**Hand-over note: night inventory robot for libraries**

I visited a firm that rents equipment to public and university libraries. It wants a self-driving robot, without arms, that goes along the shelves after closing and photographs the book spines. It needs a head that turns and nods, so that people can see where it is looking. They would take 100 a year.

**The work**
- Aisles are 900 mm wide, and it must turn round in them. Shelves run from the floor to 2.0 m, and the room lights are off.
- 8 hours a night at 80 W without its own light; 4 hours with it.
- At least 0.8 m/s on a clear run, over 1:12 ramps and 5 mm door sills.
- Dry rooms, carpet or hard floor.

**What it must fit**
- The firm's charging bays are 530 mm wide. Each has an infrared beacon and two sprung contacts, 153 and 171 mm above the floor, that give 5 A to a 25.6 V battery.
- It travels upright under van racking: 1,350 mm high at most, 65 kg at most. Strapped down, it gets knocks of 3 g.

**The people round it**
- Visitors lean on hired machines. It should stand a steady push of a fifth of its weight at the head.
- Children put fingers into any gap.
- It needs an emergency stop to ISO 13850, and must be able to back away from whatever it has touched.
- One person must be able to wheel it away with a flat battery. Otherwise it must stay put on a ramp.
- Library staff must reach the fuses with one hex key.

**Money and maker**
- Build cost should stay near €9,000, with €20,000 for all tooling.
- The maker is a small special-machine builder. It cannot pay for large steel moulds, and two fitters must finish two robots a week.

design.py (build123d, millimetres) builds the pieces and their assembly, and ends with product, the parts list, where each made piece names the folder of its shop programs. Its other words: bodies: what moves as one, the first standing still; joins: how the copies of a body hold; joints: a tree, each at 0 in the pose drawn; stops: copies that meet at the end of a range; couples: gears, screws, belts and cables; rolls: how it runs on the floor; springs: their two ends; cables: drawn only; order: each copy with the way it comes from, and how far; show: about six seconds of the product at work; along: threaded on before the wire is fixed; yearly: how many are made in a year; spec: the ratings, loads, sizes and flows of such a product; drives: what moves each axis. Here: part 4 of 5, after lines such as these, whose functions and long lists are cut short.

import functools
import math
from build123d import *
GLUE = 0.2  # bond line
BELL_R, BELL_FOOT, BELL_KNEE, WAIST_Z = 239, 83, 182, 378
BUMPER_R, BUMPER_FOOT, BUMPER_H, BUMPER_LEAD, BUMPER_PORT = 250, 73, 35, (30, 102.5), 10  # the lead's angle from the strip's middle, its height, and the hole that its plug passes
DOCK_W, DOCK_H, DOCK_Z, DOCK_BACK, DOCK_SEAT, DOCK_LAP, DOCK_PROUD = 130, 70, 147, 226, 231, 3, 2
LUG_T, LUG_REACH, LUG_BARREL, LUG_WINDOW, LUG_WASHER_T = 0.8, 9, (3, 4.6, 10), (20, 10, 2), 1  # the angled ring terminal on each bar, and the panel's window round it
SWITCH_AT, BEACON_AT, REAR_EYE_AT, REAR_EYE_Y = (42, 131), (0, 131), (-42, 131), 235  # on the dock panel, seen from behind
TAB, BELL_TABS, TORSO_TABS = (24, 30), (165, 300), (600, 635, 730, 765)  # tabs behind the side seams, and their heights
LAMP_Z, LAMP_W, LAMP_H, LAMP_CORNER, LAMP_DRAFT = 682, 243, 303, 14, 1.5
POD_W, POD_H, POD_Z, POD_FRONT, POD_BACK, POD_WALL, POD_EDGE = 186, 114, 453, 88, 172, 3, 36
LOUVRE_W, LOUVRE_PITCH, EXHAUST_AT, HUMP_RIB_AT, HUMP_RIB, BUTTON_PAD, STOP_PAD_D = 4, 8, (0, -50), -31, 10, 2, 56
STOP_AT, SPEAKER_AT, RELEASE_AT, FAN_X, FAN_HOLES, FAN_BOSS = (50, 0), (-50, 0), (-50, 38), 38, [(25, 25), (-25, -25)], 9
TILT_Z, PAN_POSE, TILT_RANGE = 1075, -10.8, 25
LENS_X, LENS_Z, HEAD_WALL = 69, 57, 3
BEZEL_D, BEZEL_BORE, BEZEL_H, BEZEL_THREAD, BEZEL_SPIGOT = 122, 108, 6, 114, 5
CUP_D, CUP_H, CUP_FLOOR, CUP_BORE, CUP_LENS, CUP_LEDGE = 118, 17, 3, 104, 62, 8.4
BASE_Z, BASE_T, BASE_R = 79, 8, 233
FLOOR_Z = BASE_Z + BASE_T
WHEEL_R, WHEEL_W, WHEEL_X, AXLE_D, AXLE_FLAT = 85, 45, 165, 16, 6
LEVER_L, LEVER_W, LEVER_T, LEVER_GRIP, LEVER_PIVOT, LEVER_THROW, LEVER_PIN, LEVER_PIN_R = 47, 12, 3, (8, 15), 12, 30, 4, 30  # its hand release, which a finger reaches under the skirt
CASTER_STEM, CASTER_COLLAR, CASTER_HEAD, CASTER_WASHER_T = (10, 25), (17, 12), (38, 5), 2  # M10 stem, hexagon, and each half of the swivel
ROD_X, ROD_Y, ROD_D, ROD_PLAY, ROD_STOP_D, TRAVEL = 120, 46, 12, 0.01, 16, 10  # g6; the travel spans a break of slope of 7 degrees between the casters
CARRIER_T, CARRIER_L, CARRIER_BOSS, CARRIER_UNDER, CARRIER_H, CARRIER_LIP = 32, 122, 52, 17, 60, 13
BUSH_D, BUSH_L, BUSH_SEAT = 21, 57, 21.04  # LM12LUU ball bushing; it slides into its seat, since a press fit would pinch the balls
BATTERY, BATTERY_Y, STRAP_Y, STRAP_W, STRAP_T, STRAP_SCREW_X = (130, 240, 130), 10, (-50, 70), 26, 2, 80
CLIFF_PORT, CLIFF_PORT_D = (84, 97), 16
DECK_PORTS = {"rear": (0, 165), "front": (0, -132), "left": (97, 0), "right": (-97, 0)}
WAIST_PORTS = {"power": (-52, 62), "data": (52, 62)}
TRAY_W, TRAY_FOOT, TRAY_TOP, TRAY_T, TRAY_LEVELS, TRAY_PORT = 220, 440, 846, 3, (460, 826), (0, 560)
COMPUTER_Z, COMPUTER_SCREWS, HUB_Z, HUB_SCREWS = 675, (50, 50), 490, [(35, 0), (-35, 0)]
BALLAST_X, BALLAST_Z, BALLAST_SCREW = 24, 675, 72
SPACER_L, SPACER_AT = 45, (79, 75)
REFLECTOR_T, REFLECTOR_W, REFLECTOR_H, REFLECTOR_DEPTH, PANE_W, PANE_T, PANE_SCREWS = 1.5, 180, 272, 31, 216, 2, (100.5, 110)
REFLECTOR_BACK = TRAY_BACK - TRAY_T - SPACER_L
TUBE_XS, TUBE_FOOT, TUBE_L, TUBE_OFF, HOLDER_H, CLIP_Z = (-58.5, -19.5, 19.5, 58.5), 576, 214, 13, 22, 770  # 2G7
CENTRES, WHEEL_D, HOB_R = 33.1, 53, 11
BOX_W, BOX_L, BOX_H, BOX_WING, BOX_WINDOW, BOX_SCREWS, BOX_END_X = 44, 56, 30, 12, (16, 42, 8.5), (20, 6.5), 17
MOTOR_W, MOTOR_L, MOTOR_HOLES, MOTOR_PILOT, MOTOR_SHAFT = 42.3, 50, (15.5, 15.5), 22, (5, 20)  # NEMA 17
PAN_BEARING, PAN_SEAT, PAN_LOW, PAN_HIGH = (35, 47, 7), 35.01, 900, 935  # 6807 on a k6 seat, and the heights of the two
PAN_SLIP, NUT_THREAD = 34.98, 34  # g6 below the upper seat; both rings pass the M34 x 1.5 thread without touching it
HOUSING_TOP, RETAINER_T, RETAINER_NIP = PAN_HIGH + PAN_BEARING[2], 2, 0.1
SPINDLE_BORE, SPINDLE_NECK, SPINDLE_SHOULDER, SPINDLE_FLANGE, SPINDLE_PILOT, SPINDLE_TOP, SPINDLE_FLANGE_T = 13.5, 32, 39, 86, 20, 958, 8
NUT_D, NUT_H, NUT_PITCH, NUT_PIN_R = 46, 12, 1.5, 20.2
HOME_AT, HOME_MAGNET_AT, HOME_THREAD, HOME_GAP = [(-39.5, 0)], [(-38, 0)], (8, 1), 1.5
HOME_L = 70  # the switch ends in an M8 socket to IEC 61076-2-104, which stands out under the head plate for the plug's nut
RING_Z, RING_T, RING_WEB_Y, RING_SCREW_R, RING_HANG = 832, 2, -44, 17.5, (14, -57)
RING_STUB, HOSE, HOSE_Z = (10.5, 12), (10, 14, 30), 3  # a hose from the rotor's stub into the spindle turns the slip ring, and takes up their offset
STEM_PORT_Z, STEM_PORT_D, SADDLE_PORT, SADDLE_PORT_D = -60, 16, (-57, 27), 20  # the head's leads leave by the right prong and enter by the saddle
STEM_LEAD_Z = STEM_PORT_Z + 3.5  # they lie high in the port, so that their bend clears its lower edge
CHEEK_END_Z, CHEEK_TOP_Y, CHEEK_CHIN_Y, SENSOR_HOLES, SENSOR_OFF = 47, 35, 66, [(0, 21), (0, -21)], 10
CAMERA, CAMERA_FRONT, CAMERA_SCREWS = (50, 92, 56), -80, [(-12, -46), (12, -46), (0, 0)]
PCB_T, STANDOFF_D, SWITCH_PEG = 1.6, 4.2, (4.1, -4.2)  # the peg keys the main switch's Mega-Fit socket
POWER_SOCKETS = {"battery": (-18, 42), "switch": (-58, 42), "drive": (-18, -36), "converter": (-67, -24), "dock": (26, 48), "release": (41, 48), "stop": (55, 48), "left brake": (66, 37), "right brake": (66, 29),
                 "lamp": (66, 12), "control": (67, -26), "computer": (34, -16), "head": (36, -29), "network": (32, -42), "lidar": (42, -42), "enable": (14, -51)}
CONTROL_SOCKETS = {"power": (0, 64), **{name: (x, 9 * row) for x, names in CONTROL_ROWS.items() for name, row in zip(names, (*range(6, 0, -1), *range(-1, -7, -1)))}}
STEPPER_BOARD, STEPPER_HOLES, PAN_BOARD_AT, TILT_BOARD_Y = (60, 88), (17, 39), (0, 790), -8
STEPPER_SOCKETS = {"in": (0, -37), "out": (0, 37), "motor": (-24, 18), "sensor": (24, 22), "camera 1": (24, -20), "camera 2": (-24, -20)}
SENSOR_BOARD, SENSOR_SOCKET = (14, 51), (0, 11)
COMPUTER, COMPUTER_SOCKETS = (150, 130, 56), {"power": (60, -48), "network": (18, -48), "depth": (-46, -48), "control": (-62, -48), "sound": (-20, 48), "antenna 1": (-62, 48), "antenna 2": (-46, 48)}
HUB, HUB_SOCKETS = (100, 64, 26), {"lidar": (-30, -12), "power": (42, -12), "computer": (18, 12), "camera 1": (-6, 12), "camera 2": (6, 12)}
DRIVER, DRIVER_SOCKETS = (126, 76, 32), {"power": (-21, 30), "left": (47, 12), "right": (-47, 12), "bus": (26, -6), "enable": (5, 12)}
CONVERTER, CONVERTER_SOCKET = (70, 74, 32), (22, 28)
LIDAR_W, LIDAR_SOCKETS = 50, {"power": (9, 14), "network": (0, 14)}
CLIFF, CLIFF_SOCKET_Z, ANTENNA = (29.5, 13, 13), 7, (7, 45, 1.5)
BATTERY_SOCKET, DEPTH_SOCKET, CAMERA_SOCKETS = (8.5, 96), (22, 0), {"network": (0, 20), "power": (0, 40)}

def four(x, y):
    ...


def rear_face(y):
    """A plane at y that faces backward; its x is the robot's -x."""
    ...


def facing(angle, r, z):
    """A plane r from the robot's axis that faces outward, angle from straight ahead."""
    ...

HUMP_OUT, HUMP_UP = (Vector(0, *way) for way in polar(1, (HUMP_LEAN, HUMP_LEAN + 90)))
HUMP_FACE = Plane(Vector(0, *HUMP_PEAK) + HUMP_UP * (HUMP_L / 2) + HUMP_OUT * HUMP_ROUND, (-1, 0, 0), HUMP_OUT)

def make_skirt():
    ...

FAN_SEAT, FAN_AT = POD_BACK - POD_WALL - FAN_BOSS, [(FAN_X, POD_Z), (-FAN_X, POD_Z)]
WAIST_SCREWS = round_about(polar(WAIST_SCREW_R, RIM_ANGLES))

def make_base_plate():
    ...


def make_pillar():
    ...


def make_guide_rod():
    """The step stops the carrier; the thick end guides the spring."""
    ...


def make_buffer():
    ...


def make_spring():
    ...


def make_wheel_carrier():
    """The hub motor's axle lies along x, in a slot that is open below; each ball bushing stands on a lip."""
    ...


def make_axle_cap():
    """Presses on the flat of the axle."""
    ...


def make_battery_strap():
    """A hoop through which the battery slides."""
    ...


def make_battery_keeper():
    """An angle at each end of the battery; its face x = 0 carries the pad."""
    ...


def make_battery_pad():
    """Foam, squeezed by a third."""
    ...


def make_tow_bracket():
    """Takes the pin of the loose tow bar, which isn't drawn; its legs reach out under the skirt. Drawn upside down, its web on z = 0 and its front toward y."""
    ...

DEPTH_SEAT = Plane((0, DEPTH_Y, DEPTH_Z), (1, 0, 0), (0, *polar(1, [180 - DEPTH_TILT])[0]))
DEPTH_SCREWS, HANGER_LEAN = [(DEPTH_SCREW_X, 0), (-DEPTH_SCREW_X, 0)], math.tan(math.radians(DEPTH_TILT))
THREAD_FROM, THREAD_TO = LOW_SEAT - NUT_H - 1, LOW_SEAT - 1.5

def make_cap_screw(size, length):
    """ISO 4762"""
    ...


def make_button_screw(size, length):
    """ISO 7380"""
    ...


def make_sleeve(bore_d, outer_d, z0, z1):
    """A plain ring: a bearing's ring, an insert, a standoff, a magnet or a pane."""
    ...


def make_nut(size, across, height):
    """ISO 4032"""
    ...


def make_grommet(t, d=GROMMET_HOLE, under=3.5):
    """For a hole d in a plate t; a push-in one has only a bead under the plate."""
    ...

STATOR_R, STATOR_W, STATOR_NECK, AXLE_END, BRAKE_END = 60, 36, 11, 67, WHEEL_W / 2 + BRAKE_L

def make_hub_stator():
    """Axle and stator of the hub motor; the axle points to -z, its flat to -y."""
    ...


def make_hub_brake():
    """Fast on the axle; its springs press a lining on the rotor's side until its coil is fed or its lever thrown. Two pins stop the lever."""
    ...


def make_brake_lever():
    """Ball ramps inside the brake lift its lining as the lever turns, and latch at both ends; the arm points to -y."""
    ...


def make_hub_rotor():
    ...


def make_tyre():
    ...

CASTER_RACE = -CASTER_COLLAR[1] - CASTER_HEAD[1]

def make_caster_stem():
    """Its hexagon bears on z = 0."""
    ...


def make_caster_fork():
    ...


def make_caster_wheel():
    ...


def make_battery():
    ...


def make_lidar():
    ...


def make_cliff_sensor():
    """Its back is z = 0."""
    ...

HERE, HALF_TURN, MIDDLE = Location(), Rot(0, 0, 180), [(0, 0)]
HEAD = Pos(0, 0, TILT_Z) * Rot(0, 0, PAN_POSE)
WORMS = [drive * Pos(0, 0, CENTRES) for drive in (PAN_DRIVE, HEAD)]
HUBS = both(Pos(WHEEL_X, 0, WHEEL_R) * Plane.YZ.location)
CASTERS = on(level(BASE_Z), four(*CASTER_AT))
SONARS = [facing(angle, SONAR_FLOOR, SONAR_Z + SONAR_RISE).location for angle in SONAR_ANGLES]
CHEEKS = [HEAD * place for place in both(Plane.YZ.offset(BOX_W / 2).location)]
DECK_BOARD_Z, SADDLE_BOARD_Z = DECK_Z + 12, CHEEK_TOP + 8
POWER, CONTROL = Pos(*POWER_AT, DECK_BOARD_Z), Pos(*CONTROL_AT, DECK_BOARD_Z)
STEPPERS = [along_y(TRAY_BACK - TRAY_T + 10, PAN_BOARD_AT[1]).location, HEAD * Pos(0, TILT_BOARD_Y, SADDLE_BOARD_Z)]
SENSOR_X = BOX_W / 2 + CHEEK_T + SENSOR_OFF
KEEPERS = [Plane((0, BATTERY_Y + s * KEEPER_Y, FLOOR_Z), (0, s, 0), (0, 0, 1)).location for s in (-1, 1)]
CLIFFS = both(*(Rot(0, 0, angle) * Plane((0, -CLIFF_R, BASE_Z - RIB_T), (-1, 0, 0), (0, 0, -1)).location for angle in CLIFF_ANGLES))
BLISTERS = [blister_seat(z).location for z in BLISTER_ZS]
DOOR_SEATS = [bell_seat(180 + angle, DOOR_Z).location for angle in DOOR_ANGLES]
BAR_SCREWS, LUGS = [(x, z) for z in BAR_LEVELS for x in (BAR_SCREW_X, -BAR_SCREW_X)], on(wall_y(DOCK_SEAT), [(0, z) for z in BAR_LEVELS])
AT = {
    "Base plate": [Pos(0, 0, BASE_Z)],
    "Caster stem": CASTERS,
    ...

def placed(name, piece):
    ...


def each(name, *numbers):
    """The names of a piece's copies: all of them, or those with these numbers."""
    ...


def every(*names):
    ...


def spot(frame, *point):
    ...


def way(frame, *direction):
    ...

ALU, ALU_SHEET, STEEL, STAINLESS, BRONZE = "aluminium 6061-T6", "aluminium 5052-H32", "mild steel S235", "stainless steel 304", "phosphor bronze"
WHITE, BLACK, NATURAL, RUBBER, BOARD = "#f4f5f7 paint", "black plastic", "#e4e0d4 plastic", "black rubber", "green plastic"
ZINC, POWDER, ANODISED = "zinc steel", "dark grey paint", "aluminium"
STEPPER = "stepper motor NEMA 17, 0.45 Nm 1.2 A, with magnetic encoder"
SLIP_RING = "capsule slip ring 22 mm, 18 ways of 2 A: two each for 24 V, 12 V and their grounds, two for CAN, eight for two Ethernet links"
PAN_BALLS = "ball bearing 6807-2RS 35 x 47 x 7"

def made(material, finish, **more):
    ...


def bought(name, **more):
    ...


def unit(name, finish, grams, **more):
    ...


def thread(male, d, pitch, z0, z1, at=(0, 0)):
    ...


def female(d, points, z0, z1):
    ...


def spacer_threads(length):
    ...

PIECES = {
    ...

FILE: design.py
    "Depth camera": unit("time-of-flight depth camera module, 100 x 70 degrees, 0.2 to 5 m, USB 5 V 2.5 W", BLACK, 25, threads=female(3, DEPTH_SCREWS, 0, 6)),
    "Depth camera screw": bought("ISO4762 M3x6"),
    "Waist plate": made(STEEL, ZINC),
    "Post": made("aluminium 6063-T6", ANODISED),
    "Post screw": bought("ISO4762 M5x16"),
    "Slot nut": unit("T-slot nut M4 for a 6 mm slot", ZINC, 2, threads=female(4, MIDDLE, -0.8, -5.4)),
    "Loom shelf": made(ALU_SHEET, ANODISED),
    "Shelf screw": bought("ISO7380 M4x8"),
    "Tray": made(ALU_SHEET, ANODISED),
    "Tray screw": bought("ISO7380 M4x8"),
    "Tray grommet": unit("rubber grommet for a 40 mm hole, 3 mm plate", RUBBER, 6, material="rubber"),
    "Tray standoff": bought("STANDOFF M3x10"),
    "Computer": unit("fanless computer 12 V 25 W, 8 GB, 256 GB, wireless, 2 W audio output", "dark grey paint", 1400, threads=female(4, four(*COMPUTER_SCREWS), 0, 8)),
    "Computer screw": bought("ISO7380 M4x8"),
    "Network switch": unit("5-port Ethernet switch 12 V 2 W", "#28406e paint", 220, threads=female(3, HUB_SCREWS, 0, 6)),
    "Network switch screw": bought("ISO4762 M3x8"),
    "Ballast": unit("electronic ballast 24 V DC for 2 x 11 W", "white plastic", 160),
    "Ballast screw": bought("ISO4762 M3x6"),
    "Lamp spacer": unit("hex spacer M3 x 45, male and female", "brass", 9, threads=spacer_threads(SPACER_L)),
    "Reflector": made(ALU_SHEET, "polished aluminium"),
    "Reflector screw": bought("ISO7380 M3x6"),
    "Tube holder": unit("lamp holder 2G7", "dark grey plastic", 14, threads=female(3, MIDDLE, 0, 6)),
    "Tube clip": unit("lamp clip for twin tubes", "grey plastic", 3, threads=female(3, MIDDLE, 0, 6)),
    "Holder screw": bought("ISO7380 M3x6"),
    "Tube": unit("twin-tube lamp 11 W 2G7", "#e9ebe4 plastic", 34, material="glass"),
    "Edge light": unit("green LED strip 12 V 1.5 W, self-adhesive", "#7ee060 plastic", 8),
    "Clinch nut": bought("CLINCH M3"),
    "Lamp grille": made(STAINLESS, "stainless steel"),
    "Lamp pane": made("PC", "clear"),
    "Pane washer": bought("NYLON M3"),
    "Pane screw": bought("ISO7380 M3x8"),
    "Head plate": made(ALU, ANODISED),
    "Head plate screw": bought("ISO4762 M5x20"),
    "Pan housing": made(ALU, ANODISED),
    "Housing screw": bought("ISO4762 M6x14"),
    "Pan bearing outer": unit(PAN_BALLS, "steel", 18),
    "Pan bearing inner": unit(PAN_BALLS, "steel", 11),
    "Bearing sleeve": made(ALU, "aluminium"),
    "Inner sleeve": made(ALU, "aluminium"),
    "Retainer": made(STEEL, ZINC),
    "Retainer screw": bought("ISO7380 M3x8"),
    "Home sensor": unit(f"Hall switch M8 x 1, {HOME_L} long, 3.3 V, with a socket for its lead", "stainless steel", 18, threads=[thread(True, *HOME_THREAD, -2, 0.5 - HOME_L)]),
    "Home sensor nut": unit("thin nut M8 x 1, sold with the switch", "stainless steel", 3, threads=[thread(False, *HOME_THREAD, 0, 4)]),
    "Spindle": made(ALU, "aluminium", threads=[thread(True, NUT_THREAD, NUT_PITCH, THREAD_FROM, THREAD_TO)]),
    "Spindle nut": made("alloy steel 42CrMo4", "blackened steel", threads=[thread(False, NUT_THREAD, NUT_PITCH, 0, NUT_H)]),
    "Home magnet": bought("MAGNET 6x3"),
    "Axle magnet": unit("encoder magnet 6 x 3, magnetised across its diameter", "nickel", 0.6),
    "Worm wheel": unit("stock worm wheel, phosphor bronze, throated, module 1, 50 teeth, for a right-hand single worm of 16; bore 17 H7 and four holes", "bronze", 170, material=BRONZE),
    "Pan wheel screw": bought("ISO4762 M3x20"),
    "Worm box": made(ALU, ANODISED),
    "Worm": made("alloy steel 42CrMo4", "steel"),
    "Worm bearing inner": bought("BEARING 6901"),
    "Worm bearing outer": bought("BEARING 6901"),
    "Worm shim": made(STAINLESS, "stainless steel"),
    "Worm cap": made(ALU_SHEET, ANODISED),
    "Worm cap screw": bought("ISO4762 M3x10"),
    "Motor plate": made(ALU_SHEET, ANODISED),
    "Motor plate screw": bought("ISO10642 M3x10"),
    "Stepper": unit(STEPPER, "black paint", 270, threads=female(3, four(*MOTOR_HOLES), 0, 5.5)),
    "Stepper rotor": unit(STEPPER, "steel", 70),
    "Stepper screw": bought("ISO7380 M3x8"),
    "Set screw": bought("ISO4026 M3x5"),
    "Worm mount": made(STEEL, ZINC),
    "Mount box screw": bought("ISO10642 M4x10"),
    "Mount screw": bought("ISO4762 M4x12"),
    "Ring bracket": made(STEEL, ZINC),
    "Ring bracket screw": bought("ISO7380 M4x10"),
    "Slip ring stator": unit(SLIP_RING, BLACK, 35),
    "Slip ring rotor": unit(SLIP_RING, BLACK, 15),
    "Ring coupling": unit("silicone hose 10 x 14, 30 long", "white rubber", 3, material="silicone"),
    "Slip ring screw": bought("ISO4762 M3x6"),
    "Stepper board": made("FR4", BOARD),
    "Stepper board screw": bought("ISO4762 M3x6"),
    "Bell front": made("ABS", WHITE),
    "Bell rear": made("ABS", WHITE),
    "Shoulder rib": made("ABS", NATURAL),
    "Rim insert": bought("INSERT M4x8"),
    "Bell screw": bought("ISO4762 M4x25"),
    "Waist screw": bought("ISO4762 M4x12"),
    "Bumper": unit("safety switch strip 35 x 11, normally closed, self-adhesive", "black rubber", 340, material="rubber"),
    "Slot shelf": made("ABS", "#f2f4f6 plastic"),
    "Slot wall": made("ABS", "#f2f4f6 plastic"),
    "Visor": made("acrylic", BLACK),
    "Visor ledge": made("PA12", BLACK),
    "Sonar cup": made("PA12", WHITE),
    "Sonar": unit("ultrasonic range module 5 V, twin transducers", "#50555c plastic", 9),
    "Sonar screw": bought("TAPPING 2.9x9.5"),
    "Range sensor": unit("infrared range sensor 5 V, 14 mm barrel", BLACK, 8),
    "Dock panel": made("PA12", BLACK),
    "Beacon receiver": unit("infrared receiver for the dock's beacon, left and right channel, 5 V, 14 mm barrel", BLACK, 8),
    "Charging bar": made("brass C360", "nickel"),
    "Bar washer": unit("wide washer 4.3 x 12 x 1, ISO 7093", ZINC, 0.8),
    "Bar screw": bought("ISO7380 M4x12"),
    "Bar lug": unit("crimp ring terminal M4, angled, tinned copper, 1.5 mm2", "nickel", 1, material="copper"),
    "Lug washer": unit("conical spring washer 4.3 x 9 x 1, DIN 6796, pressed flat", ZINC, 0.4),
    "Lug screw": bought("ISO4762 M4x8"),
    "Main switch": unit("latching main switch 24 V DC 30 A, M20", BLACK, 25, threads=[thread(True, 20, 1, 0, -14)]),
    "Main switch nut": unit("panel nut M20 x 1", BLACK, 3, threads=[thread(False, 20, 1, 0, -4)]),
    "Fuse door": made("PA12", WHITE),
    "Door strip": made("PA12", NATURAL),
    "Door insert": bought("INSERT M4x8"),
    "Door screw": bought("ISO7380 M4x12"),
    "Seam tab": made("ABS", "#f2f4f6 plastic"),
    "Torso front": made("ABS", WHITE),
    "Torso rear": made("ABS", WHITE),
    "Foot rib": made("ABS", NATURAL),
    "Top rib": made("ABS", NATURAL),
    "Top rib washer": bought("ISO7089 M4"),
    "Top rib screw": bought("ISO4762 M4x12"),
    "Lamp frame": made("PC", "#f2f4f6 plastic"),
    "Left hump": made("PA12", WHITE),
    "Right hump": made("PA12", WHITE),
    "Fan pod": made("PA12", WHITE),
    "Upper blister": made("PA12", WHITE),
    "Lower blister": made("PA12", WHITE),
    "Antenna": unit("wireless antenna 2.4 and 5 GHz, self-adhesive, with its coaxial lead", BLACK, 2),
    "Stop button": unit("latching mushroom stop button 22 mm, turn to release, two normally closed contacts, 24 V 3 A", "#c0281e plastic", 55, threads=[thread(True, 22, 1, 0, -14)]),
    "Stop button nut": unit("panel nut M22 x 1", BLACK, 3, threads=[thread(False, 22, 1, 0, -4)]),
    "Release button": unit("momentary push button 16 mm, normally open, 24 V 3 A", BLACK, 12, threads=[thread(True, 16, 1, 0, -14)]),
    "Release button nut": unit("panel nut M16 x 1", BLACK, 2, threads=[thread(False, 16, 1, 0, -4)]),
    "Speaker": unit("speaker 50 mm, 8 ohm 2 W", BLACK, 45),
    "Fan": unit("fan 60 x 15 with filter, 12 V 1 W", BLACK, 35),
    "Fan screw": bought("TAPPING 2.9x22"),
    "Hatch": made("PA12", WHITE),
    "Hatch strip": made("PA12", NATURAL),
    "Hatch insert": bought("INSERT M4x8"),
    "Hatch screw": bought("ISO7380 M4x16"),
    "Top cover": made("acrylic", BLACK),
    "Cover washer": bought("NYLON M3", finish=BLACK),
    "Cover screw": bought("ISO7380 M3x20", finish="blackened steel"),
    "Neck": made("PA12", "black paint"),
    "Neck cuff": made("rubber CR", RUBBER),
    "Neck screw": bought("ISO4762 M3x10"),
    "Tilt stem": made(ALU, ANODISED),
    "Stem screw": bought("ISO4762 M4x16"),
    "Tilt wheel screw": bought("ISO4762 M3x30"),
    "Tilt axle": made(STAINLESS, "stainless steel"),
    "Axle collar": made(ALU, "aluminium"),
    "Tilt bearing inner": bought("BEARING 6903"),
    "Tilt bearing outer": bought("BEARING 6903"),
    "Cheek": made(ALU, ANODISED),
    "Cheek screw": bought("ISO4762 M4x14"),
    "Cheek dowel": bought("ISO2338 4x14"),
    "Sensor spacer": unit("hex spacer M3 x 10, male and female", "brass", 2, threads=spacer_threads(SENSOR_OFF)),
    "Sensor board": made("FR4", BOARD),
    "Sensor board screw": bought("ISO7380 M3x6"),
    "Chin": made("PA12", WHITE),
    "Chin insert": bought("INSERT M4x8"),
    "Chin screw": bought("ISO4762 M4x40"),
    "Camera saddle": made(ALU_SHEET, ANODISED),
    "Saddle standoff": bought("STANDOFF M3x8"),
    "Saddle grommet": unit("rubber grommet for a 20 mm hole, 2 mm plate", RUBBER, 2, material="rubber"),
    "Saddle screw": bought("ISO7380 M4x10"),
    "Camera": unit("network zoom camera block, 2 megapixel, 25 x, 12 V 4 W, Ethernet on a GH socket", "#15171a plastic", 320, threads=female(3, CAMERA_SCREWS, 0, 6)),
    "Wide camera": unit("network camera block, 12 megapixel, 100 x 75 degrees, 12 V 4 W, Ethernet on a GH socket", "#15171a plastic", 300, threads=female(3, CAMERA_SCREWS, 0, 6)),
    "Camera screw": bought("ISO7380 M3x6"),
    "Upper hood": made("ABS", WHITE),
    "Lower hood": made("ABS", WHITE),
    "Hood block": made("PA12", NATURAL),
    "Hood splice": made("PA12", NATURAL),
    "Hood screw": bought("ISO4762 M4x14"),
    "Mask": made("PA12", "black paint"),
    "Lens cup": made(ALU, "black paint", threads=[thread(False, BEZEL_THREAD, 1, CUP_H, CUP_H - BEZEL_SPIGOT)]),
    "Cup screw": bought("ISO7380 M4x12", finish="blackened steel"),
    "Window seal": bought("ORING 106x2"),
    "Window": unit("smoked glass window 112 x 2", "#2a3038 clear", 49, material="glass"),
    "Bezel": made(ALU, ANODISED, threads=[thread(True, BEZEL_THREAD, 1, 0.6 - BEZEL_SPIGOT, -1.6)]),
}
for name, piece in PIECES.items():
    if "bought" not in piece:
        piece["folder"] = name.lower().replace(" ", "_")

# What moves
SIDES = {"left": 1, "right": 2}
CORNERS = {"rear left": 1, "rear right": 2, "front right": 3, "front left": 4}
BODIES = {
    "frame": ["Base plate-1"],
    **{f"{side} carrier": [f"Wheel carrier-{k}", f"Axle cap-{k}", f"Hub stator-{k}", f"Hub brake-{k}", *each("Bush", 2 * k - 1, 2 * k), *each("Axle cap screw", *range(4 * k - 3, 4 * k + 1))] for side, k in SIDES.items()},
    **{f"{side} wheel": [f"Hub rotor-{k}", f"Tyre-{k}"] for side, k in SIDES.items()},
    **{f"{side} brake lever": [f"Brake lever-{k}"] for side, k in SIDES.items()},
    **{f"{corner} fork": [f"Caster fork-{k}"] for corner, k in CORNERS.items()},
    **{f"{corner} roller": [f"Caster wheel-{k}"] for corner, k in CORNERS.items()},
    "neck": every("Spindle", "Spindle nut", "Pan bearing inner", "Inner sleeve", "Home magnet", "Axle magnet", "Worm wheel", "Pan wheel screw", "Slip ring rotor", "Ring coupling", "Neck", "Neck cuff", "Neck screw", "Tilt stem", "Stem screw", "Tilt wheel screw",
                  "Tilt axle", "Axle collar", "Tilt bearing inner"),
    "head": [*every("Cheek", "Cheek screw", "Cheek dowel", "Tilt bearing outer", "Sensor spacer", "Sensor board", "Sensor board screw", "Chin", "Chin insert", "Chin screw", "Camera saddle", "Saddle standoff",
                    "Saddle grommet", "Saddle screw", "Camera", "Wide camera", "Camera screw", "Upper hood", "Lower hood", "Hood block", "Hood splice", "Hood screw", "Mask", "Lens cup", "Cup screw", "Window seal", "Window", "Bezel"),
             "Worm box-2", "Worm shim-2", "Worm cap-2", "Motor plate-2", "Stepper-2", "Stepper board-2", *each("Worm bearing outer", 3, 4), *each("Worm cap screw", 3, 4), *each("Motor plate screw", 3, 4),
             *each("Stepper screw", 5, 6, 7, 8), *each("Stepper board screw", 5, 6, 7, 8)],
    **{f"{axis} worm": [f"Worm-{k}", f"Stepper rotor-{k}", f"Set screw-{k}", *each("Worm bearing inner", 2 * k - 1, 2 * k)] for axis, k in (("pan", 1), ("tilt", 2))},
}


def joint(name, kind, on, moves, at, axis, **more):
    return {"name": name, "type": kind, "on": on, "moves": moves, "at": at, "axis": axis, **more}


JOINTS = [
    *(joint(f"{side} suspension", "slide", "frame", f"{side} carrier", spot(AT["Wheel carrier"][k - 1], 0, 0, CARRIER_UNDER + CARRIER_H / 2), [0, 0, 1], range=[-TRAVEL, TRAVEL]) for side, k in SIDES.items()),
    *(joint(f"{side} wheel", "hinge", f"{side} carrier", f"{side} wheel", spot(HUBS[k - 1], 0, 0, 0), [1, 0, 0]) for side, k in SIDES.items()),
    *(joint(f"{side} brake release", "hinge", f"{side} carrier", f"{side} brake lever", spot(HUBS[k - 1], 0, 0, BRAKE_END + LEVER_T / 2), way(HUBS[k - 1], 0, 0, 1), range=[0, LEVER_THROW],
            holds_by=[f"Brake lever-{k}", f"Hub brake-{k}"]) for side, k in SIDES.items()),
    *(joint(f"{corner} swivel", "hinge", "frame", f"{corner} fork", spot(CASTERS[k - 1], 0, 0, CASTER_RACE - 2), [0, 0, 1]) for corner, k in CORNERS.items()),
    *(joint(f"{corner} roller", "hinge", f"{corner} fork", f"{corner} roller", spot(AT["Caster wheel"][k - 1], 0, 0, 0), [1, 0, 0]) for corner, k in CORNERS.items()),
    # Both ranges are the controller's. The slip ring lets the neck turn on past them; the chin would meet the stem a little past the tilt's.
    joint("pan", "hinge", "frame", "neck", [0, 0, (PAN_LOW + HOUSING_TOP) / 2], [0, 0, 1], range=[-180, 180]),
    joint("tilt", "hinge", "neck", "head", [0, 0, TILT_Z], way(HEAD, 1, 0, 0), range=[-TILT_RANGE, TILT_RANGE]),
    joint("pan worm", "hinge", "frame", "pan worm", spot(WORMS[0], 0, 0, 0), way(WORMS[0], 0, 1, 0)),
    joint("tilt worm", "hinge", "head", "tilt worm", spot(WORMS[1], 0, 0, 0), way(WORMS[1], 0, 1, 0)),
]


def joined(how, firsts, seconds):
    """Each first to its second; a short list of seconds serves the firsts in runs."""
    return [[a, seconds[k * len(seconds) // len(firsts)], how] for k, a in enumerate(firsts)]


BELLS, TORSOS = every("Bell front", "Bell rear"), every("Torso front", "Torso rear")
JOINS = [
    *joined("glue", each("Bush"), each("Wheel carrier")),  # retaining compound
    *joined("glue", each("Buffer", 5, 6, 7, 8), each("Guide rod")),
    *joined("glue", each("Battery pad"), each("Battery keeper")),
    # Standoffs and clinch nuts are self-clinching: the sheet flows into a groove under their knurl
    *joined("press", each("Deck standoff"), ["Deck-1"]),
    *joined("press", each("Tray standoff"), ["Tray-1"]),
    *joined("press", each("Saddle standoff"), ["Camera saddle-1"]),
    *joined("press", each("Clinch nut", 1, 2, 3, 4), ["Reflector-1"]),
    *joined("press", each("Clinch nut", 5, 6, 7), ["Ring bracket-1"]),
    *joined("glue", each("Edge light"), ["Reflector-1"]),
    *joined("press", each("Tube"), each("Tube holder")),  # plugged into spring contacts, and pulled by hand
    ["Pan bearing inner-2", "Spindle-1", "press"],
    *joined("press", each("Worm bearing inner"), each("Worm")),
    *joined("press", each("Tilt bearing outer"), each("Cheek")),
    *joined("press", ["Tilt bearing inner-1", "Tilt stem-1"], ["Tilt axle-1"]),
    ["Tilt bearing inner-2", "Tilt axle-1", "glue"],  # retaining compound, which sets once the cheeks are screwed to the box
    *joined("press", each("Cheek dowel"), ["Worm box-2"]),
    *joined("glue", every("Home magnet", "Axle magnet"), ["Spindle-1", "Tilt axle-1"]),
    *joined("press", every("Slip ring rotor", "Spindle"), ["Ring coupling-1"]),
    # The ribs are bonded in a jig that copies the frame's holes.
    *joined("glue", each("Rim rib", 1, 2), BELLS),
    *joined("glue", each("Rim rib", 3, 4), ["Skirt-1"]),
    *joined("glue", each("Shoulder rib"), BELLS),
    *joined("glue", each("Bumper"), BELLS),
    *joined("glue", every("Slot shelf", "Visor", "Visor ledge", "Sonar cup") + each("Range sensor", 1, 2), ["Bell front-1"]),
    ["Visor-1", "Visor ledge-1", "glue"],
    *([wall, shelf, "glue"] for wall in each("Slot wall") for shelf in each("Slot shelf")),
    *joined("glue", every("Dock panel", "Door strip"), ["Bell rear-1"]),
    *joined("glue", ["Beacon receiver-1", "Range sensor-3"], ["Dock panel-1"]),
    *joined("glue", each("Seam tab"), BELLS * len(BELL_TABS) + TORSOS * len(TORSO_TABS)),
    *joined("glue", each("Foot rib"), TORSOS),
    *joined("glue", each("Top rib"), TORSOS),
    ["Lamp frame-1", "Torso front-1", "glue"],
    *joined("glue", every("Left hump", "Right hump", "Fan pod", "Upper blister", "Lower blister", "Hatch strip"), ["Torso rear-1"]),
    ["Left hump-1", "Right hump-1", "glue"],
    *joined("glue", every("Speaker", "Antenna"), every("Left hump", "Upper blister", "Lower blister")),
    ["Neck cuff-1", "Neck-1", "glue"],
    ["Upper hood-1", "Lower hood-1", "glue"],
    *([half, backing, "glue"] for half in every("Upper hood", "Lower hood") for backing in every("Hood block", "Hood splice")),
    *joined("glue", each("Lens cup"), ["Mask-1"]),
    # Inserts are knurled, and melted into their holes with a hot tip
    *joined("press", each("Rim insert"), each("Rim rib", 1, 2) + each("Shoulder rib")),
    *joined("press", each("Hatch insert"), each("Hatch strip")),
    *joined("press", each("Door insert"), each("Door strip")),
    *joined("press", each("Chin insert"), ["Chin-1"]),
]

# Order of assembly
UP, DOWN, FRONT, BACK = [0, 0, 1], [0, 0, -1], [0, -1, 0], [0, 1, 0]
HEAD_X, HEAD_RIGHT, HEAD_FRONT, HEAD_BACK = way(HEAD, 1, 0, 0), way(HEAD, -1, 0, 0), way(HEAD, 0, -1, 0), way(HEAD, 0, 1, 0)


def put(copies, source=None, travel=60):
    copies = [copies] if isinstance(copies, str) else copies
    return {"put": copies, **({"from": source, "travel": travel} if source else {})}


def group(name, source, travel, *steps):
    return [{"group": name, "steps": list(steps)}, put("@" + name, source, travel)]


def wheel_steps(side, k):
    out, pair = way(HUBS[k - 1], 0, 0, 1), (2 * k - 1, 2 * k)
    return group(f"{side} wheel unit", UP, 200,
                 put(f"Wheel carrier-{k}"), put(each("Bush", *pair), UP), put([f"Hub stator-{k}", f"Hub brake-{k}", f"Brake lever-{k}", f"Hub rotor-{k}", f"Tyre-{k}"], out, 80), put(f"Axle cap-{k}", DOWN, 120),
                 put(each("Axle cap screw", *range(4 * k - 3, 4 * k + 1)), DOWN, 120), put(each("Spring", *pair), UP, 120),
                 *group(f"{side} rod 1", UP, 220, put(f"Guide rod-{pair[0]}"), put(f"Buffer-{pair[0] + 4}", DOWN, 80)),
                 *group(f"{side} rod 2", UP, 220, put(f"Guide rod-{pair[1]}"), put(f"Buffer-{pair[1] + 4}", DOWN, 80)), put(each("Buffer", *pair), DOWN, 120))


def keeper_steps(k):
    return [*group(f"keeper {k}", way(KEEPERS[k - 1], 1, 0, 0) if k > 1 else UP, 160, put(f"Battery keeper-{k}"), put(f"Battery pad-{k}", way(KEEPERS[k - 1], -1, 0, 0), 20)),
            put(each("Keeper screw", 5 - 2 * k, 6 - 2 * k), UP, 160)]


def worm_steps(axis, k):
    motor, free, top, pair = way(WORMS[k - 1], 0, 1, 0), way(WORMS[k - 1], 0, -1, 0), way(WORMS[k - 1], 0, 0, 1), (2 * k - 1, 2 * k)
    rings = lambda n: [f"Worm bearing inner-{n}", f"Worm bearing outer-{n}"]
    return [put(f"Worm box-{k}"), *group(f"{axis} worm shaft", free, 70, put(f"Worm-{k}"), put(rings(pair[0]), motor, 20), put(rings(pair[1]), free, 20)),
            put(f"Motor plate-{k}", motor, 20), put(each("Motor plate screw", *pair), motor, 20),
            put([f"Stepper-{k}", f"Stepper rotor-{k}"], motor, 40), put(each("Stepper screw", *range(4 * k - 3, 4 * k + 1)), free, 80), put(f"Set screw-{k}", top, 30),
            put(f"Worm shim-{k}", free, 20), put(f"Worm cap-{k}", free, 20), put(each("Worm cap screw", *pair), free, 20)]


def sonar_steps(k):
    out, inward = way(SONARS[k - 1], 0, 0, 1), way(SONARS[k - 1], 0, 0, -1)
    return [put(f"Sonar cup-{k}", out, 100), put(f"Sonar-{k}", inward, 300), put(each("Sonar screw", 2 * k - 1, 2 * k), inward, 300)]


def door_strip_steps(k):
    return group(f"door strip {k}", FRONT, 240, put(f"Door strip-{k}"), put(f"Door insert-{k}", way(DOOR_SEATS[k - 1], 0, 0, -1), 30))


def cheek_steps(k):
    out = way(CHEEKS[k - 1], 0, 0, 1)
    return group(f"cheek {k}", out, 60, put(f"Cheek-{k}"), put([f"Tilt bearing inner-{k}", f"Tilt bearing outer-{k}"], way(CHEEKS[k - 1], 0, 0, -1), 20))


def blister_steps(name, k):
    return group(name.lower(), way(BLISTERS[k - 1], 0, 0, 1), 30, put(f"{name}-1"), put(f"Antenna-{k}", way(BLISTERS[k - 1], 0, 0, -1), 30))


def torso_half(name, source, *steps):
    return [{"group": name, "steps": list(steps)}, {"put": ["@" + name], "path": [[0, 0, 6], [0, 300 * source[1], 0]]}]


# For service: the fuse door leads to the fuses and the battery's plug, the hatch to the computer's plugs; the cover lifts by its finger hole and slides up the neck, and a torso half
# then comes off by three screws (lamp, fans, pan drive); the bell's halves come off after the torso's (boards, wheel units), and the battery slides out to the back.
# Hood and face come off the head where it stands.
ORDER = [
    put("Base plate-1"),
    *group("skirt", DOWN, 60, put("Skirt-1"), put(each("Rim rib", 3, 4), UP, 30)), put(each("Rim washer", *range(1, 5)), DOWN), put(each("Skirt screw"), DOWN),
    *(put([f"Caster stem-{k}", f"Caster fork-{k}", f"Caster wheel-{k}"], DOWN, 100) for k in CORNERS.values()), put(each("Caster washer"), UP, 30), put(each("Caster nut"), UP, 30),
    *(step for side, k in SIDES.items() for step in wheel_steps(side, k)),
    put(each("Pillar", 1, 2, 3, 4, 5, 6), UP, 160), put(each("Base screw"), DOWN, 110),
    put(each("Battery strap"), UP, 160), put(each("Strap screw"), UP, 170), *keeper_steps(1), put("Battery-1", BACK, 340), *keeper_steps(2),
    put("Lidar-1", UP, 160), put(each("Cliff sensor"), DOWN, 110), put(every("Lidar screw", "Cliff screw"), DOWN, 110), put(each("Cliff grommet"), UP, 160),
    put("Tow bracket-1", DOWN, 110), put(each("Tow screw"), DOWN, 110),
    *group("deck", UP, 100, put("Deck-1"), put(each("Deck standoff"), DOWN, 20), put(each("Plate grommet", 1, 2, 3, 4), UP, 30), put(each("Pillar", 7, 8, 9, 10), UP, 20), put(each("Column screw", 1, 2, 3, 4), DOWN, 30),
           *group("depth camera", DOWN, 30, put("Camera hanger-1"), put("Depth camera-1", list(DEPTH_SEAT.z_dir), 20), put(each("Depth camera screw"), list(-DEPTH_SEAT.z_dir), 40)), put(each("Hanger screw"), DOWN, 100)),
    put(each("Deck screw"), UP, 180), put(every("Power board", "Control board", "Wheel driver", "Converter"), UP, 170), put(every("Deck board screw", "Unit screw"), UP, 170),
    *group("posts", UP, 20, put("Waist plate-1"), put(each("Plate grommet", 5, 6), UP, 30), put(each("Post"), UP, 20), put(each("Post screw"), DOWN, 30)), put(each("Column screw", 5, 6, 7, 8), UP, 540),
    put(each("Slot nut", 1, 2), UP, 450), put(each("Slot nut", 3, 4), UP, 90), put(each("Slot nut", 5, 7), UP, 320), put(each("Slot nut", 6, 8), UP, 320),
    *group("loom shelf", BACK, 60, put("Loom shelf-1"), put(each("Tray grommet", 2, 3), UP)), put(each("Shelf screw", 1, 2), [-1, 0, 0], 30), put(each("Shelf screw", 3, 4), [1, 0, 0], 30),
    *group("tray", FRONT, 250, put("Tray-1"), put(each("Tray standoff"), FRONT, 20), put("Tray grommet-1", FRONT, 20), put(["Computer-1", "Network switch-1", "Stepper board-1"], BACK, 70),
           put(every("Computer screw", "Network switch screw"), FRONT, 20), put(each("Stepper board screw", 1, 2, 3, 4), BACK, 70), put(every("Ballast", "Lamp spacer"), FRONT), put(each("Ballast screw"), FRONT)),
    put(each("Tray screw"), FRONT, 200),
    *group("lamp", FRONT, 150, put("Reflector-1"), put(each("Clinch nut", 1, 2, 3, 4), BACK), put("Edge light-1", [1, 0, 0], 30), put("Edge light-2", [-1, 0, 0], 30), put(each("Tube holder"), FRONT),
           put(each("Holder screw", 1, 2, 3, 4), BACK, 20), {"put": each("Tube"), "path": [[0, 0, 8], [0, -40, 0]]}, put(each("Tube clip"), UP, 70), put(each("Holder screw", 5, 6, 7, 8), BACK, 20)),
    put(each("Reflector screw"), FRONT, 150), put("Lamp grille-1", FRONT, 100), put("Lamp pane-1", FRONT, 100), put(each("Pane washer"), FRONT, 100), put(each("Pane screw"), FRONT, 100),
    *group("pan unit", UP, 120, put("Head plate-1"), put("Pan housing-1", UP, 20), put(each("Housing screw"), UP, 70),
           put(["Pan bearing inner-1", "Pan bearing outer-1"], UP), put(["Bearing sleeve-1", "Inner sleeve-1"], UP), put(["Pan bearing inner-2", "Pan bearing outer-2"], UP), put("Retainer-1", UP, 20), put(each("Retainer screw"), UP, 20),
           put("Home sensor-1", UP, 70), put("Home sensor nut-1", UP, 70), *group("spindle", UP, 110, put("Spindle-1"), put("Home magnet-1", DOWN, 110)), put("Spindle nut-1", DOWN), put("Worm wheel-1", DOWN, 30), put(each("Pan wheel screw"), DOWN, 40),
           *group("pan drive", BACK, 140, *worm_steps("pan", 1), put("Worm mount-1", UP, 20), put(each("Mount box screw"), UP, 20)), put(each("Mount screw"), DOWN, 70),
           *group("slip ring", DOWN, 70, put("Ring bracket-1"), put(each("Clinch nut", 5, 6, 7), UP, 70), put(["Slip ring stator-1", "Slip ring rotor-1"], DOWN, 50), put(each("Slip ring screw"), DOWN, 50), put("Ring coupling-1", UP, 70)),
           put(each("Ring bracket screw"), DOWN, 110)),
    put(each("Head plate screw"), UP, 100),
    *group("front bell", FRONT, 280, put("Bell front-1"), *group("front rim", BACK, 260, put("Rim rib-1"), put(each("Rim insert", 1, 2, 3), DOWN, 20)),
           *group("front shoulder", BACK, 200, put("Shoulder rib-1"), put(each("Rim insert", 7, 8, 9), UP, 20)),
           *group("slot liner", BACK, 260, put("Slot shelf-1"), put(each("Slot wall"), UP), put("Slot shelf-2", UP)), put("Visor ledge-1", BACK, 260), put("Visor-1", FRONT, 40),
           *(step for k in (1, 2, 3) for step in sonar_steps(k)), *(put(f"Range sensor-{k}", way(AT["Range sensor"][k - 1], 0, 0, 1), 90) for k in (1, 2)), put("Bumper-1", FRONT, 260), put(each("Seam tab", 1, 3), BACK)),
    *group("rear bell", BACK, 280, put("Bell rear-1"), *group("rear rim", FRONT, 260, put("Rim rib-2"), put(each("Rim insert", 4, 5, 6), DOWN, 20)),
           *group("rear shoulder", FRONT, 200, put("Shoulder rib-2"), put(each("Rim insert", 10, 11, 12), UP, 20)),
           *group("dock", BACK, 50, put("Dock panel-1"), put([*every("Charging bar", "Main switch", "Beacon receiver"), "Range sensor-3"], BACK, 40), put(every("Bar washer", "Bar lug", "Main switch nut"), FRONT, 40),
                  put(every("Bar screw", "Lug washer"), FRONT, 40), put(each("Lug screw"), FRONT, 40)),
           *door_strip_steps(1), *door_strip_steps(2), put("Bumper-2", BACK, 260), put(each("Seam tab", 2, 4), FRONT)),
    put("Fuse door-1", BACK, 100), *(put(screw, way(seat, 0, 0, 1), 100) for screw, seat in zip(each("Door screw"), DOOR_SEATS)),
    put(each("Rim washer", *range(5, 11)), DOWN, 110), put(each("Bell screw"), DOWN, 110), *({"put": [copy], "path": [[0, 0, 20], [x, y, 0]]} for copy, (x, y) in zip(each("Waist screw"), WAIST_SCREWS)),
    *torso_half("front torso", FRONT, put("Torso front-1"), put(["Foot rib-1", "Top rib-1"], BACK, 180), put("Lamp frame-1", BACK, 180), put(each("Seam tab", 5, 7, 9, 11), BACK)),
    *torso_half("rear torso", BACK, put("Torso rear-1"), put(["Foot rib-2", "Top rib-2"], FRONT, 180), put(each("Hatch strip"), FRONT, 150), put(each("Hatch insert"), FRONT, 150), put(each("Seam tab", 6, 8, 10, 12), FRONT),
                *group("hump", BACK, 100, put("Right hump-1"), put("Left hump-1", [1, 0, 0]), put(every("Stop button", "Release button"), list(HUMP_OUT), 70),
                       put(every("Stop button nut", "Release button nut", "Speaker"), list(-HUMP_OUT), 100)),
                *group("fan pod", BACK, 100, put("Fan pod-1"), put(each("Fan"), FRONT, 100), put(each("Fan screw"), FRONT, 100)), *blister_steps("Upper blister", 1), *blister_steps("Lower blister", 2)),
    put(each("Top rib washer"), UP, 100), put(each("Top rib screw"), UP, 100), put("Hatch-1", BACK, 150), put(each("Hatch screw"), BACK, 150),
    put("Top cover-1", UP, 80), put(each("Cover washer"), UP, 100), put(each("Cover screw"), UP, 100),
    *group("neck shell", UP, 80, put("Neck-1"), put("Neck cuff-1", UP, 20)), put(each("Neck screw"), UP, 120),
    # The tilt wheel's screws clock it, and are tightened once the axle is pressed home to its shoulder.
    *group("tilt unit", UP, 120, put("Tilt stem-1"), put("Worm wheel-2", UP), put(each("Tilt wheel screw"), HEAD_X, 70), *group("tilt axle", HEAD_X, 90, put("Tilt axle-1"), put("Axle magnet-1", HEAD_X, 10)),
           *cheek_steps(1), put("Axle collar-1", HEAD_RIGHT), *cheek_steps(2), *group("tilt drive", UP, 60, *worm_steps("tilt", 2)), put(each("Cheek dowel", 1, 2), HEAD_X, 50), put(each("Cheek dowel", 3, 4), HEAD_RIGHT, 50),
           put(each("Cheek screw", 1, 2, 3, 4) + each("Sensor spacer"), HEAD_X, 50), put(each("Cheek screw", 5, 6, 7, 8), HEAD_RIGHT, 50), put("Sensor board-1", HEAD_X, 30), put(each("Sensor board screw"), HEAD_X, 30),
           *group("chin", DOWN, 160, put("Chin-1"), put(each("Chin insert"), UP, 20)), put(each("Chin screw"), UP)),
    put(each("Stem screw"), UP, 190),
    *group("cameras", UP, 60, put("Camera saddle-1"), put(each("Saddle standoff"), DOWN, 50), put("Saddle grommet-1", UP), put(every("Camera", "Wide camera"), UP), put(each("Camera screw"), DOWN, 20)),
    put(each("Saddle screw"), UP), put("Stepper board-2", UP, 40), put(each("Stepper board screw", 5, 6, 7, 8), UP, 40),
    *group("hood", HEAD_BACK, 260, put("Lower hood-1"), put(each("Hood splice"), UP, 30), put("Upper hood-1", UP, 30), put("Hood block-1", HEAD_FRONT, 230)), put(each("Hood screw"), HEAD_BACK, 200),
    *group("face", HEAD_FRONT, 200, put("Mask-1"), put(each("Lens cup"), HEAD_FRONT, 30)),
    put(each("Cup screw"), HEAD_FRONT, 200), put(each("Window seal"), HEAD_FRONT, 200), put(each("Window"), HEAD_FRONT, 200), put(each("Bezel"), HEAD_FRONT, 200),
]

# Cables
def cable(d, finish, *corners, frame=HERE, bodies=("frame",)):
    """Straight runs with round bends. None keeps a coordinate of the corner before; the last of the bodies carries all further corners."""
    points = [Vector(*corners[0])]
    for corner in corners[1:]:
        points.append(Vector(*[old if new is None else new for old, new in zip(points[-1], corner)]))
    runs = [b - a for a, b in zip(points, points[1:])]
    need = [0, *(3.5 * d * math.tan(math.radians(a.get_angle(b) / 2)) for a, b in zip(runs, runs[1:])), 0]
    through = []
    for k, point in enumerate(points):
        sides = [j for j in (k - 1, k) if 0 <= j < len(runs)]
        cut = need[k] * min(1, *((runs[j].length - 1) / (need[j] + need[j + 1] + 0.01) for j in sides))
        for j in sides:
            along = runs[j].normalized()
            through.append([bodies[min(k, len(bodies) - 1)], spot(frame, *(point + along * (cut if j == k else -cut))), way(frame, *along)])
    return {"d": d, "finish": finish, "through": through}


def twin(d, finish, aside, *corners):
    """Two cores side by side."""
    return [cable(d, finish, *corners, frame=Pos(*[side * u for u in aside])) for side in (1, -1)]


def lane(port, i, j):
    """One of nine ways through a grommet."""
    x, y = {**DECK_PORTS, **WAIST_PORTS}[port]
    return x + LANE * i, y + LANE * j, None


def height(z):
    return None, None, z


def down_to(x, y, z):
    return (x, y, None), (x, y, z)


def across_to(x, y, z):
    return (None, None, z), (x, y, z)


def power(name, aside=0):
    return spot(POWER, POWER_SOCKETS[name][0], POWER_SOCKETS[name][1] + aside, PLUG_Z)


def control(name):
    return spot(CONTROL, *CONTROL_SOCKETS[name], PLUG_Z)


def pan(name):
    return spot(STEPPERS[0], *STEPPER_SOCKETS[name], PLUG_Z)


def tilt(name):
    return STEPPER_SOCKETS[name][0], STEPPER_SOCKETS[name][1] + TILT_BOARD_Y, SADDLE_BOARD_Z + PLUG_Z


def computer(name):
    return spot(AT["Computer"][0], *COMPUTER_SOCKETS[name], COMPUTER[2])


def hub(name):
    return spot(AT["Network switch"][0], *HUB_SOCKETS[name], HUB[2])


def driver(name):
    return spot(AT["Wheel driver"][0], *DRIVER_SOCKETS[name], DRIVER[2])


def lidar(name):
    return spot(AT["Lidar"][0] * rear_face(LIDAR_W / 2).location, *LIDAR_SOCKETS[name], 0)


def camera(name, side):
    return side * LENS_X, CAMERA_FRONT + CAMERA[1], LENS_Z - CAMERA[2] / 2 + CAMERA_SOCKETS[name][1]


def cliff_lead(k):
    """Inward past the caster, up beside the battery and through the deck, and over to the control board."""
    start, inward = (spot(CLIFFS[k - 1], 0, CLIFF[1] / 2 + run, CLIFF_SOCKET_Z) for run in (0, 62))
    side, end = (math.copysign(1, u) for u in start[:2])
    outer = abs(start[0]) > abs(start[1])
    x, y, _ = lane("left" if side > 0 else "right", side * (outer - 1), end)
    return cable(3, GREY, start, inward, (side * (CLIFF_PORT[0] + 4 * outer - 2), end * CLIFF_PORT[1], _), height(130), (side * (82 + 8 * outer), end * 48, 185), (x, y, 208), height(325 - 5 * side + 4 * outer),
                 (112, end * (20 + 4 * outer), _), *down_to(*control(f"cliff {k}")))


def dock_lead(at, name, i, z):
    """From a sensor on the dock panel to the control board."""
    return cable(2.5, GREY, (-at[0], REAR_EYE_Y - 26, at[1]), (_, 190, _), lane("rear", 1, i), height(z), (112, 122, _), *down_to(*control(name)))


def hump(at, depth):
    return spot(HUMP_FACE.location, *at, -depth)


def head_lead(d, finish, u, v, *rest):
    """Up the spindle at (u, v), out of the stem's side and across the tilt axis, where nodding leaves its length alone; then through the saddle."""
    x, (port_x, port_y) = 1.5 * u + v - 44.8, SADDLE_PORT
    return cable(d, finish, (u, v, ROTOR_TOP), height(STEM_LEAD_Z + u), (-26 + u + v / 2, _, _), (x, -16, -7), (x, 0, 0), (port_x + 2 + 1.2 * u, port_y + 1.6 * v, 14), *rest, frame=HEAD, bodies=("neck",) * 4 + ("head",))


def bumper_lead(turn):
    return [spot(facing(BUMPER_LEAD[0] + turn, r, BUMPER_LEAD[1]).location, 0, 0, 0) for r in (BELL_R + GLUE, BELL_R - 34)]


_, LANE, PLUG_Z = None, 8.5, PCB_T + 2
RED, GREY, BLUE, YELLOW = "#b02018 rubber", "grey rubber", "#2a5fb0 rubber", "#d8b020 rubber"

BALLAST_END = BALLAST_Z - 65
HOLDER_Y, UNDER_LAMP, RING_FOOT, ROTOR_TOP = REFLECTOR_BACK - 14, LAMP_Z - REFLECTOR_H / 2 - 5, RING_Z - 34, RING_Z + RING_STUB[1] - TILT_Z

# Battery rail: 25.6 V from the fused pack, 25 A fuse, main switch; 4 mm2 leads, each with a plug of another kind. The dock's bars charge the pack ahead of the switch,
#   at 5 A through a 10 A fuse and a Schottky diode, which keeps them dead off the dock.
# Drive rail: 25.6 V behind two 30 A relays in series, each fed through its own contact of the stop button and checked for welding at each start. The second is bridged for the precharge
#   by 10 ohms behind a relay of their own, which the button's second contact drops too. Both contacts also hold the wheel driver's two enable inputs.
#   A diode across each relay lets braking current back to the pack while they are open (31 V at most), and a suppressor clamps the rail under 35 V if the pack is cut off.
#   It feeds the wheel driver (12 A rated, 24 A peak), which drives both hub motors and reads their encoders over one lead each, and, behind a 3 A fuse, the brakes
#   and the two stepper boards (motor and encoder on one lead).
# Brakes: 0.44 A each lifts them, and after 0.3 s a chopper halves that (5.6 W for both), through a relay that the stop button drops too. To wheel the robot by hand, the release button is held:
#   it feeds them from the pack (2 A fuse). With a dead pack, each brake's lever is thrown under the skirt; a switch in it, on the motor's lead, keeps the driver from starting.
# Bumpers: each has its own input on the control board and opens the wheel driver's limit input for its own way; the drives stay fed, so that the robot can back off.
# Lamp rail: 25.6 V, 2 A, behind its relay and a 3 A fuse, to two ballasts and on to the four holders.
# 12 V rail: from the converter, 10 A; fused for the computer (5 A), the head with both cameras (3 A), and the lidar, network switch and control board (2 A).
# 5 V and 3.3 V, 1 A, are made on each board. The control board feeds and reads three sonars, three range and eight cliff sensors and the beacon receiver, and switches fans and edge lights.
#   Its like sockets have like pins; the computer's and the beacon's are JST ZH, which takes none of the other plugs.
# CAN joins control board, wheel driver and stepper boards; the pan board reads the Hall switch, the tilt board the angle sensor.
#   The two stepper boards are alike: the pan board's camera sockets stay empty, and so does the tilt board's outgoing one; its jumper ends the bus with 120 ohms, as the wheel driver does.
# Ethernet joins lidar, cameras and computer; the computer feeds the depth camera, the speaker and the two antennas.
# The slip ring's leads to the head end in a DF11 and two GH plugs, 10 across at most, which pass the spindle, the stem and the saddle's grommet one after the other.
# Each lead ends in a plug and is tied to its grommet; those to a cover have a spare length, so that the cover can be set aside. None of this is drawn
CABLES = [
    cable(7, RED, (-BATTERY_SOCKET[0], BATTERY_Y + BATTERY[1] / 2, FLOOR_Z + BATTERY_SOCKET[1]), lane("rear", -1, 0), height(305), *down_to(*power("battery"))),
    cable(7, RED, (-SWITCH_AT[0], DOCK_SEAT - 26, SWITCH_AT[1]), (_, 188, _), lane("rear", -1, 1), height(318), *down_to(*power("switch"))),
    cable(3, RED, spot(LUGS[0], LUG_REACH, 0, LUG_BARREL[2] - 5), (_, 205, _), lane("rear", 0, 0), height(284), *down_to(*power("dock", -2))),
    cable(3, RUBBER, spot(LUGS[1], LUG_REACH, 0, LUG_BARREL[2] - 5), (_, 196, _), (0, 184, _), lane("rear", 0, -1), height(276), *down_to(*power("dock", 2))),
    dock_lead(BEACON_AT, "beacon", 1, 304),
    dock_lead(REAR_EYE_AT, "range 3", 0, 297),
    *twin(1.6, YELLOW, (0.6, 0.6, 0.8), *bumper_lead(180), (-88, 196, _), (30, 196, _), (36, 176, 140), (*lane("rear", 1, -1)[:2], 190), height(290), (112, 122, _), *down_to(*control("rear bumper"))),
    *twin(1.6, YELLOW, (0.7, -0.6, 0.6), *bumper_lead(0), (60, -150, _), lane("front", 1, 1), height(288), (122, 0, _), (160, _, _), *down_to(*control("front bumper"))),
    cable(4, YELLOW, power("stop"), height(350), lane("power", 0, 1), height(hump(STOP_AT, 90)[2]), hump(STOP_AT, 50 - BUTTON_PAD)),
    cable(3, YELLOW, power("release"), height(358), lane("data", -1, 1), height(hump(RELEASE_AT, 80)[2]), hump(RELEASE_AT, 24)),
    cable(7, RED, power("drive"), height(300), *down_to(*driver("power"))),
    cable(3, YELLOW, power("enable"), height(286), *down_to(*driver("enable"))),
    cable(6, RED, power("converter"), height(295), *down_to(*spot(AT["Converter"][0], *CONVERTER_SOCKET, CONVERTER[2]))),
    *(cable(6, RUBBER, (s * (WHEEL_X - AXLE_END), 2, WHEEL_R), (s * 76, _, _), (_, _, 128), (s * 78, 22, 165), (s * 88, 0, 205), height(292), *down_to(*driver(side)),
            bodies=(f"{side} carrier", f"{side} carrier", "frame")) for side, s in (("left", 1), ("right", -1))),
    *(cable(3, RUBBER, (s * (WHEEL_X - AXLE_END), -3, WHEEL_R), (s * 84, _, _), (_, _, 120), (_, -20, 160), (*lane(side, 0, 0)[:2], 205), height(z), (s * 74 + 14, 30, _), *down_to(*power(f"{side} brake")),
            bodies=(f"{side} carrier", f"{side} carrier", "frame")) for side, s, z in (("left", 1, 356), ("right", -1, 344))),
    cable(5, GREY, power("control"), height(280), *down_to(*control("power"))),
    cable(3.5, GREY, control("drive"), height(280), (160, 0, _), (122, _, _), (70, -62, _), *down_to(*driver("bus"))),
    *(cliff_lead(k + 1) for k in range(len(CLIFFS))),
    cable(3, RED, lidar("power"), lane("front", -1, 0), height(308), *down_to(*power("lidar"))),
    cable(4.5, BLUE, lidar("network"), lane("front", 0, 1), height(340), lane("data", -1, -1), height(hub("lidar")[2]), (hub("lidar")[0], 0, _), hub("lidar")),
    cable(4, RUBBER, *(spot(DEPTH_SEAT.location, *DEPTH_SOCKET, -run) for run in (0, 15)), (26, -170, 176), lane("front", 1, -1), height(348), lane("data", 0, -1), *across_to(*computer("depth"))),
    *(cable(3, GREY, spot(place, 0, 0, -12 - PCB_T), spot(place, 0, 0, -run), *more, *down_to(*control(f"sonar {k}")))
      for k, place, run, more in zip((1, 2, 3), SONARS, (30, 28, 30), ([(-100, -70, 324), (110, -56, _)], [(50, -126, 304), (110, -124, 290), (165, -30, _)], [(170, -70, 282)]))),
    *(cable(2.5, GREY, spot(place, 0, 0, -26), spot(place, 0, 0, -run), *more, *down_to(*control(f"range {k}")))
      for k, place, run, more in zip((1, 2), AT["Range sensor"], (60, 52), ([(0, -100, 318), (60, -84, _), (120, -62, 298)], [(70, -72, 294)]))),
    cable(3.5, GREY, control("computer"), height(285), (130, 20, 364), lane("data", 1, -1), *across_to(*computer("control"))),
    *(cable(2.5, RUBBER, control(f"fan {k}"), height(z), lane("data", i, 1), height(410 + 8 * k), (x, 115, POD_Z - 24), (_, FAN_SEAT - 15, _))
      for k, z, i, x in ((1, 336, 1, FAN_X + 18), (2, 344, 0, 18 - FAN_X))),
    *(cable(2.5, RUBBER, control(f"light {k}"), height(z), (130, 72 - 8 * i, z + 20), lane("data", i, 0), height(TRAY_PORT[1] - LANE - 10 * i), (s * LANE, -40, TRAY_PORT[1] - LANE), (_, -83, _),
            (s * (REFLECTOR_W / 2 + 1.6), _, UNDER_LAMP), (_, HOLDER_Y, _), height(LAMP_Z - 125)) for k, z, i, s in ((1, 304, 1, 1), (2, 288, 0, -1))),
    *(cable(3.5, RED, power("lamp", 4 * s), height(322 + 3 * s), lane("power", i, 0), height(TRAY_PORT[1] + 10 * i), (s * LANE, -40, TRAY_PORT[1] + LANE), (_, -86, _), (s * LANE, _, BALLAST_END)) for s, i in ((1, 1), (-1, 0))),
    *(cable(3, "white rubber", (x, HOLDER_Y, TUBE_FOOT - HOLDER_H), height(UNDER_LAMP), (_, -96, _), height(575), (x / 2 + math.copysign(LANE, x), _, 595), height(BALLAST_END)) for x in TUBE_XS),
    cable(4.5, RED, power("computer"), height(300), (-30, 72, _), lane("power", -1, 1), height(computer("power")[2]), (-72, 50, _), computer("power")),
    cable(3, RED, power("network"), height(340), (-10, 36, _), lane("power", 1, -1), *across_to(*hub("power"))),
    cable(5, RUBBER, power("head"), height(312), (-30, 40, _), lane("power", -1, -1), height(PAN_BOARD_AT[1]), (-STEPPER_SOCKETS["out"][1], -20, _), pan("in")),
    cable(4.5, BLUE, hub("computer"), (_, 26, _), *across_to(*computer("network"))),
    *twin(1.6, GREY, (0.9, 0, 0), computer("sound"), (_, 50, _), hump(SPEAKER_AT, 70), hump(SPEAKER_AT, POD_WALL + 19)),
    *(cable(1.8, RUBBER, spot(AT["Antenna"][k - 1], 0, 0, ANTENNA[2]), spot(BLISTERS[k - 1], 0, 0, -run), height(computer(f"antenna {k}")[2]), (computer(f"antenna {k}")[0], y, _), computer(f"antenna {k}"))
      for k, run, y in ((1, 40, 6), (2, 24, 34))),
    cable(4.5, RUBBER, spot(WORMS[0], -MOTOR_W / 2, BOX_L / 2 + MOTOR_L - 6, 0), height(pan("motor")[2]), (pan("motor")[0], -30, _), pan("motor")),
    cable(3, GREY, (*HOME_AT[0], SPINDLE_TOP - SPINDLE_FLANGE_T - HOME_GAP - HOME_L), height(pan("sensor")[2]), (-20, -30, _), (pan("sensor")[0], -36, _), pan("sensor")),
    cable(5, RUBBER, (0, -5, RING_FOOT), height(778), (37, -12, _), (_, -42, 790), pan("out")),
    *(cable(4.5, BLUE, (5 * s, 5, RING_FOOT), *across_to(*hub(f"camera {k}"))) for k, s in ((1, 1), (2, -1))),
    head_lead(4.5, RUBBER, -2.2, 0, height(104), (-40, -30, _), *down_to(*tilt("in"))),
    *(head_lead(3.5, BLUE, 1.8, -1.9 * s, height(z), (s * LENS_X, 60, _), *across_to(*camera("network", s))) for s, z in ((1, 106), (-1, 82))),
    *(cable(3, RED, tilt(f"camera {k}"), height(94), (s * LENS_X, 34, _), *across_to(*camera("power", s)), frame=HEAD, bodies=("head",)) for k, s in ((1, 1), (2, -1))),
    cable(4.5, RUBBER, (0, BOX_L / 2 + MOTOR_L - 6, CENTRES + MOTOR_W / 2), height(96), *down_to(*tilt("motor")), frame=HEAD, bodies=("head",)),
    cable(2.5, GREY, (SENSOR_X + PLUG_Z, *SENSOR_SOCKET), (55, _, _), (_, 26, 19), (_, 54, _), height(88), *down_to(*tilt("sensor")), frame=HEAD, bodies=("head",)),
]

if __name__ == "__main__":
    assembly = Compound(children=[
        *placed("Base plate", make_base_plate()),  # Base plate
        *placed("Caster stem", make_caster_stem()),  # Caster stem
        *placed("Caster fork", make_caster_fork()),  # Caster fork
        *placed("Caster wheel", make_caster_wheel()),  # Caster wheel
        *placed("Caster washer", make_sleeve(10.5, 20, 0, CASTER_WASHER_T)),  # Caster washer
        *placed("Caster nut", make_nut(CASTER_STEM[0], 16, 8.4)),  # Caster nut
        *placed("Pillar", make_pillar()),  # Pillar
        *placed("Base screw", make_cap_screw(6, 20)),  # Base screw
        *placed("Deck screw", make_cap_screw(6, 16)),  # Deck screw
        *placed("Column screw", make_cap_screw(6, 16)),  # Column screw
        *placed("Guide rod", make_guide_rod()),  # Guide rod
        *placed("Buffer", make_buffer()),  # Buffer
        *placed("Spring", make_spring()),  # Spring
        *placed("Bush", make_sleeve(ROD_D + 0.04, BUSH_D, 0, BUSH_L)),  # Bush
        *placed("Wheel carrier", make_wheel_carrier()),  # Wheel carrier
        *placed("Axle cap", make_axle_cap()),  # Axle cap
        *placed("Axle cap screw", make_cap_screw(5, 20)),  # Axle cap screw
        *placed("Hub stator", make_hub_stator()),  # Hub stator
        *placed("Hub brake", make_hub_brake()),  # Hub brake
        *placed("Brake lever", make_brake_lever()),  # Brake lever
        *placed("Hub rotor", make_hub_rotor()),  # Hub rotor
        *placed("Tyre", make_tyre()),  # Tyre
        *placed("Battery", make_battery()),  # Battery
        *placed("Battery keeper", make_battery_keeper()),  # Battery keeper
        *placed("Battery pad", make_battery_pad()),  # Battery pad
        *placed("Keeper screw", make_button_screw(5, 8)),  # Keeper screw
        *placed("Battery strap", make_battery_strap()),  # Battery strap
        *placed("Strap screw", make_button_screw(5, 8)),  # Strap screw
        *placed("Lidar", make_lidar()),  # Lidar
        *placed("Lidar screw", make_cap_screw(3, 12)),  # Lidar screw
        *placed("Cliff sensor", make_cliff_sensor()),  # Cliff sensor
        *placed("Cliff screw", make_cap_screw(3, 16)),  # Cliff screw
        *placed("Cliff grommet", make_grommet(BASE_T, CLIFF_PORT_D, 0.5)),  # Cliff grommet
        *placed("Tow bracket", make_tow_bracket()),  # Tow bracket
        *placed("Tow screw", make_cap_screw(6, 10)),  # Tow screw
        *placed("Skirt", make_skirt()),  # Skirt
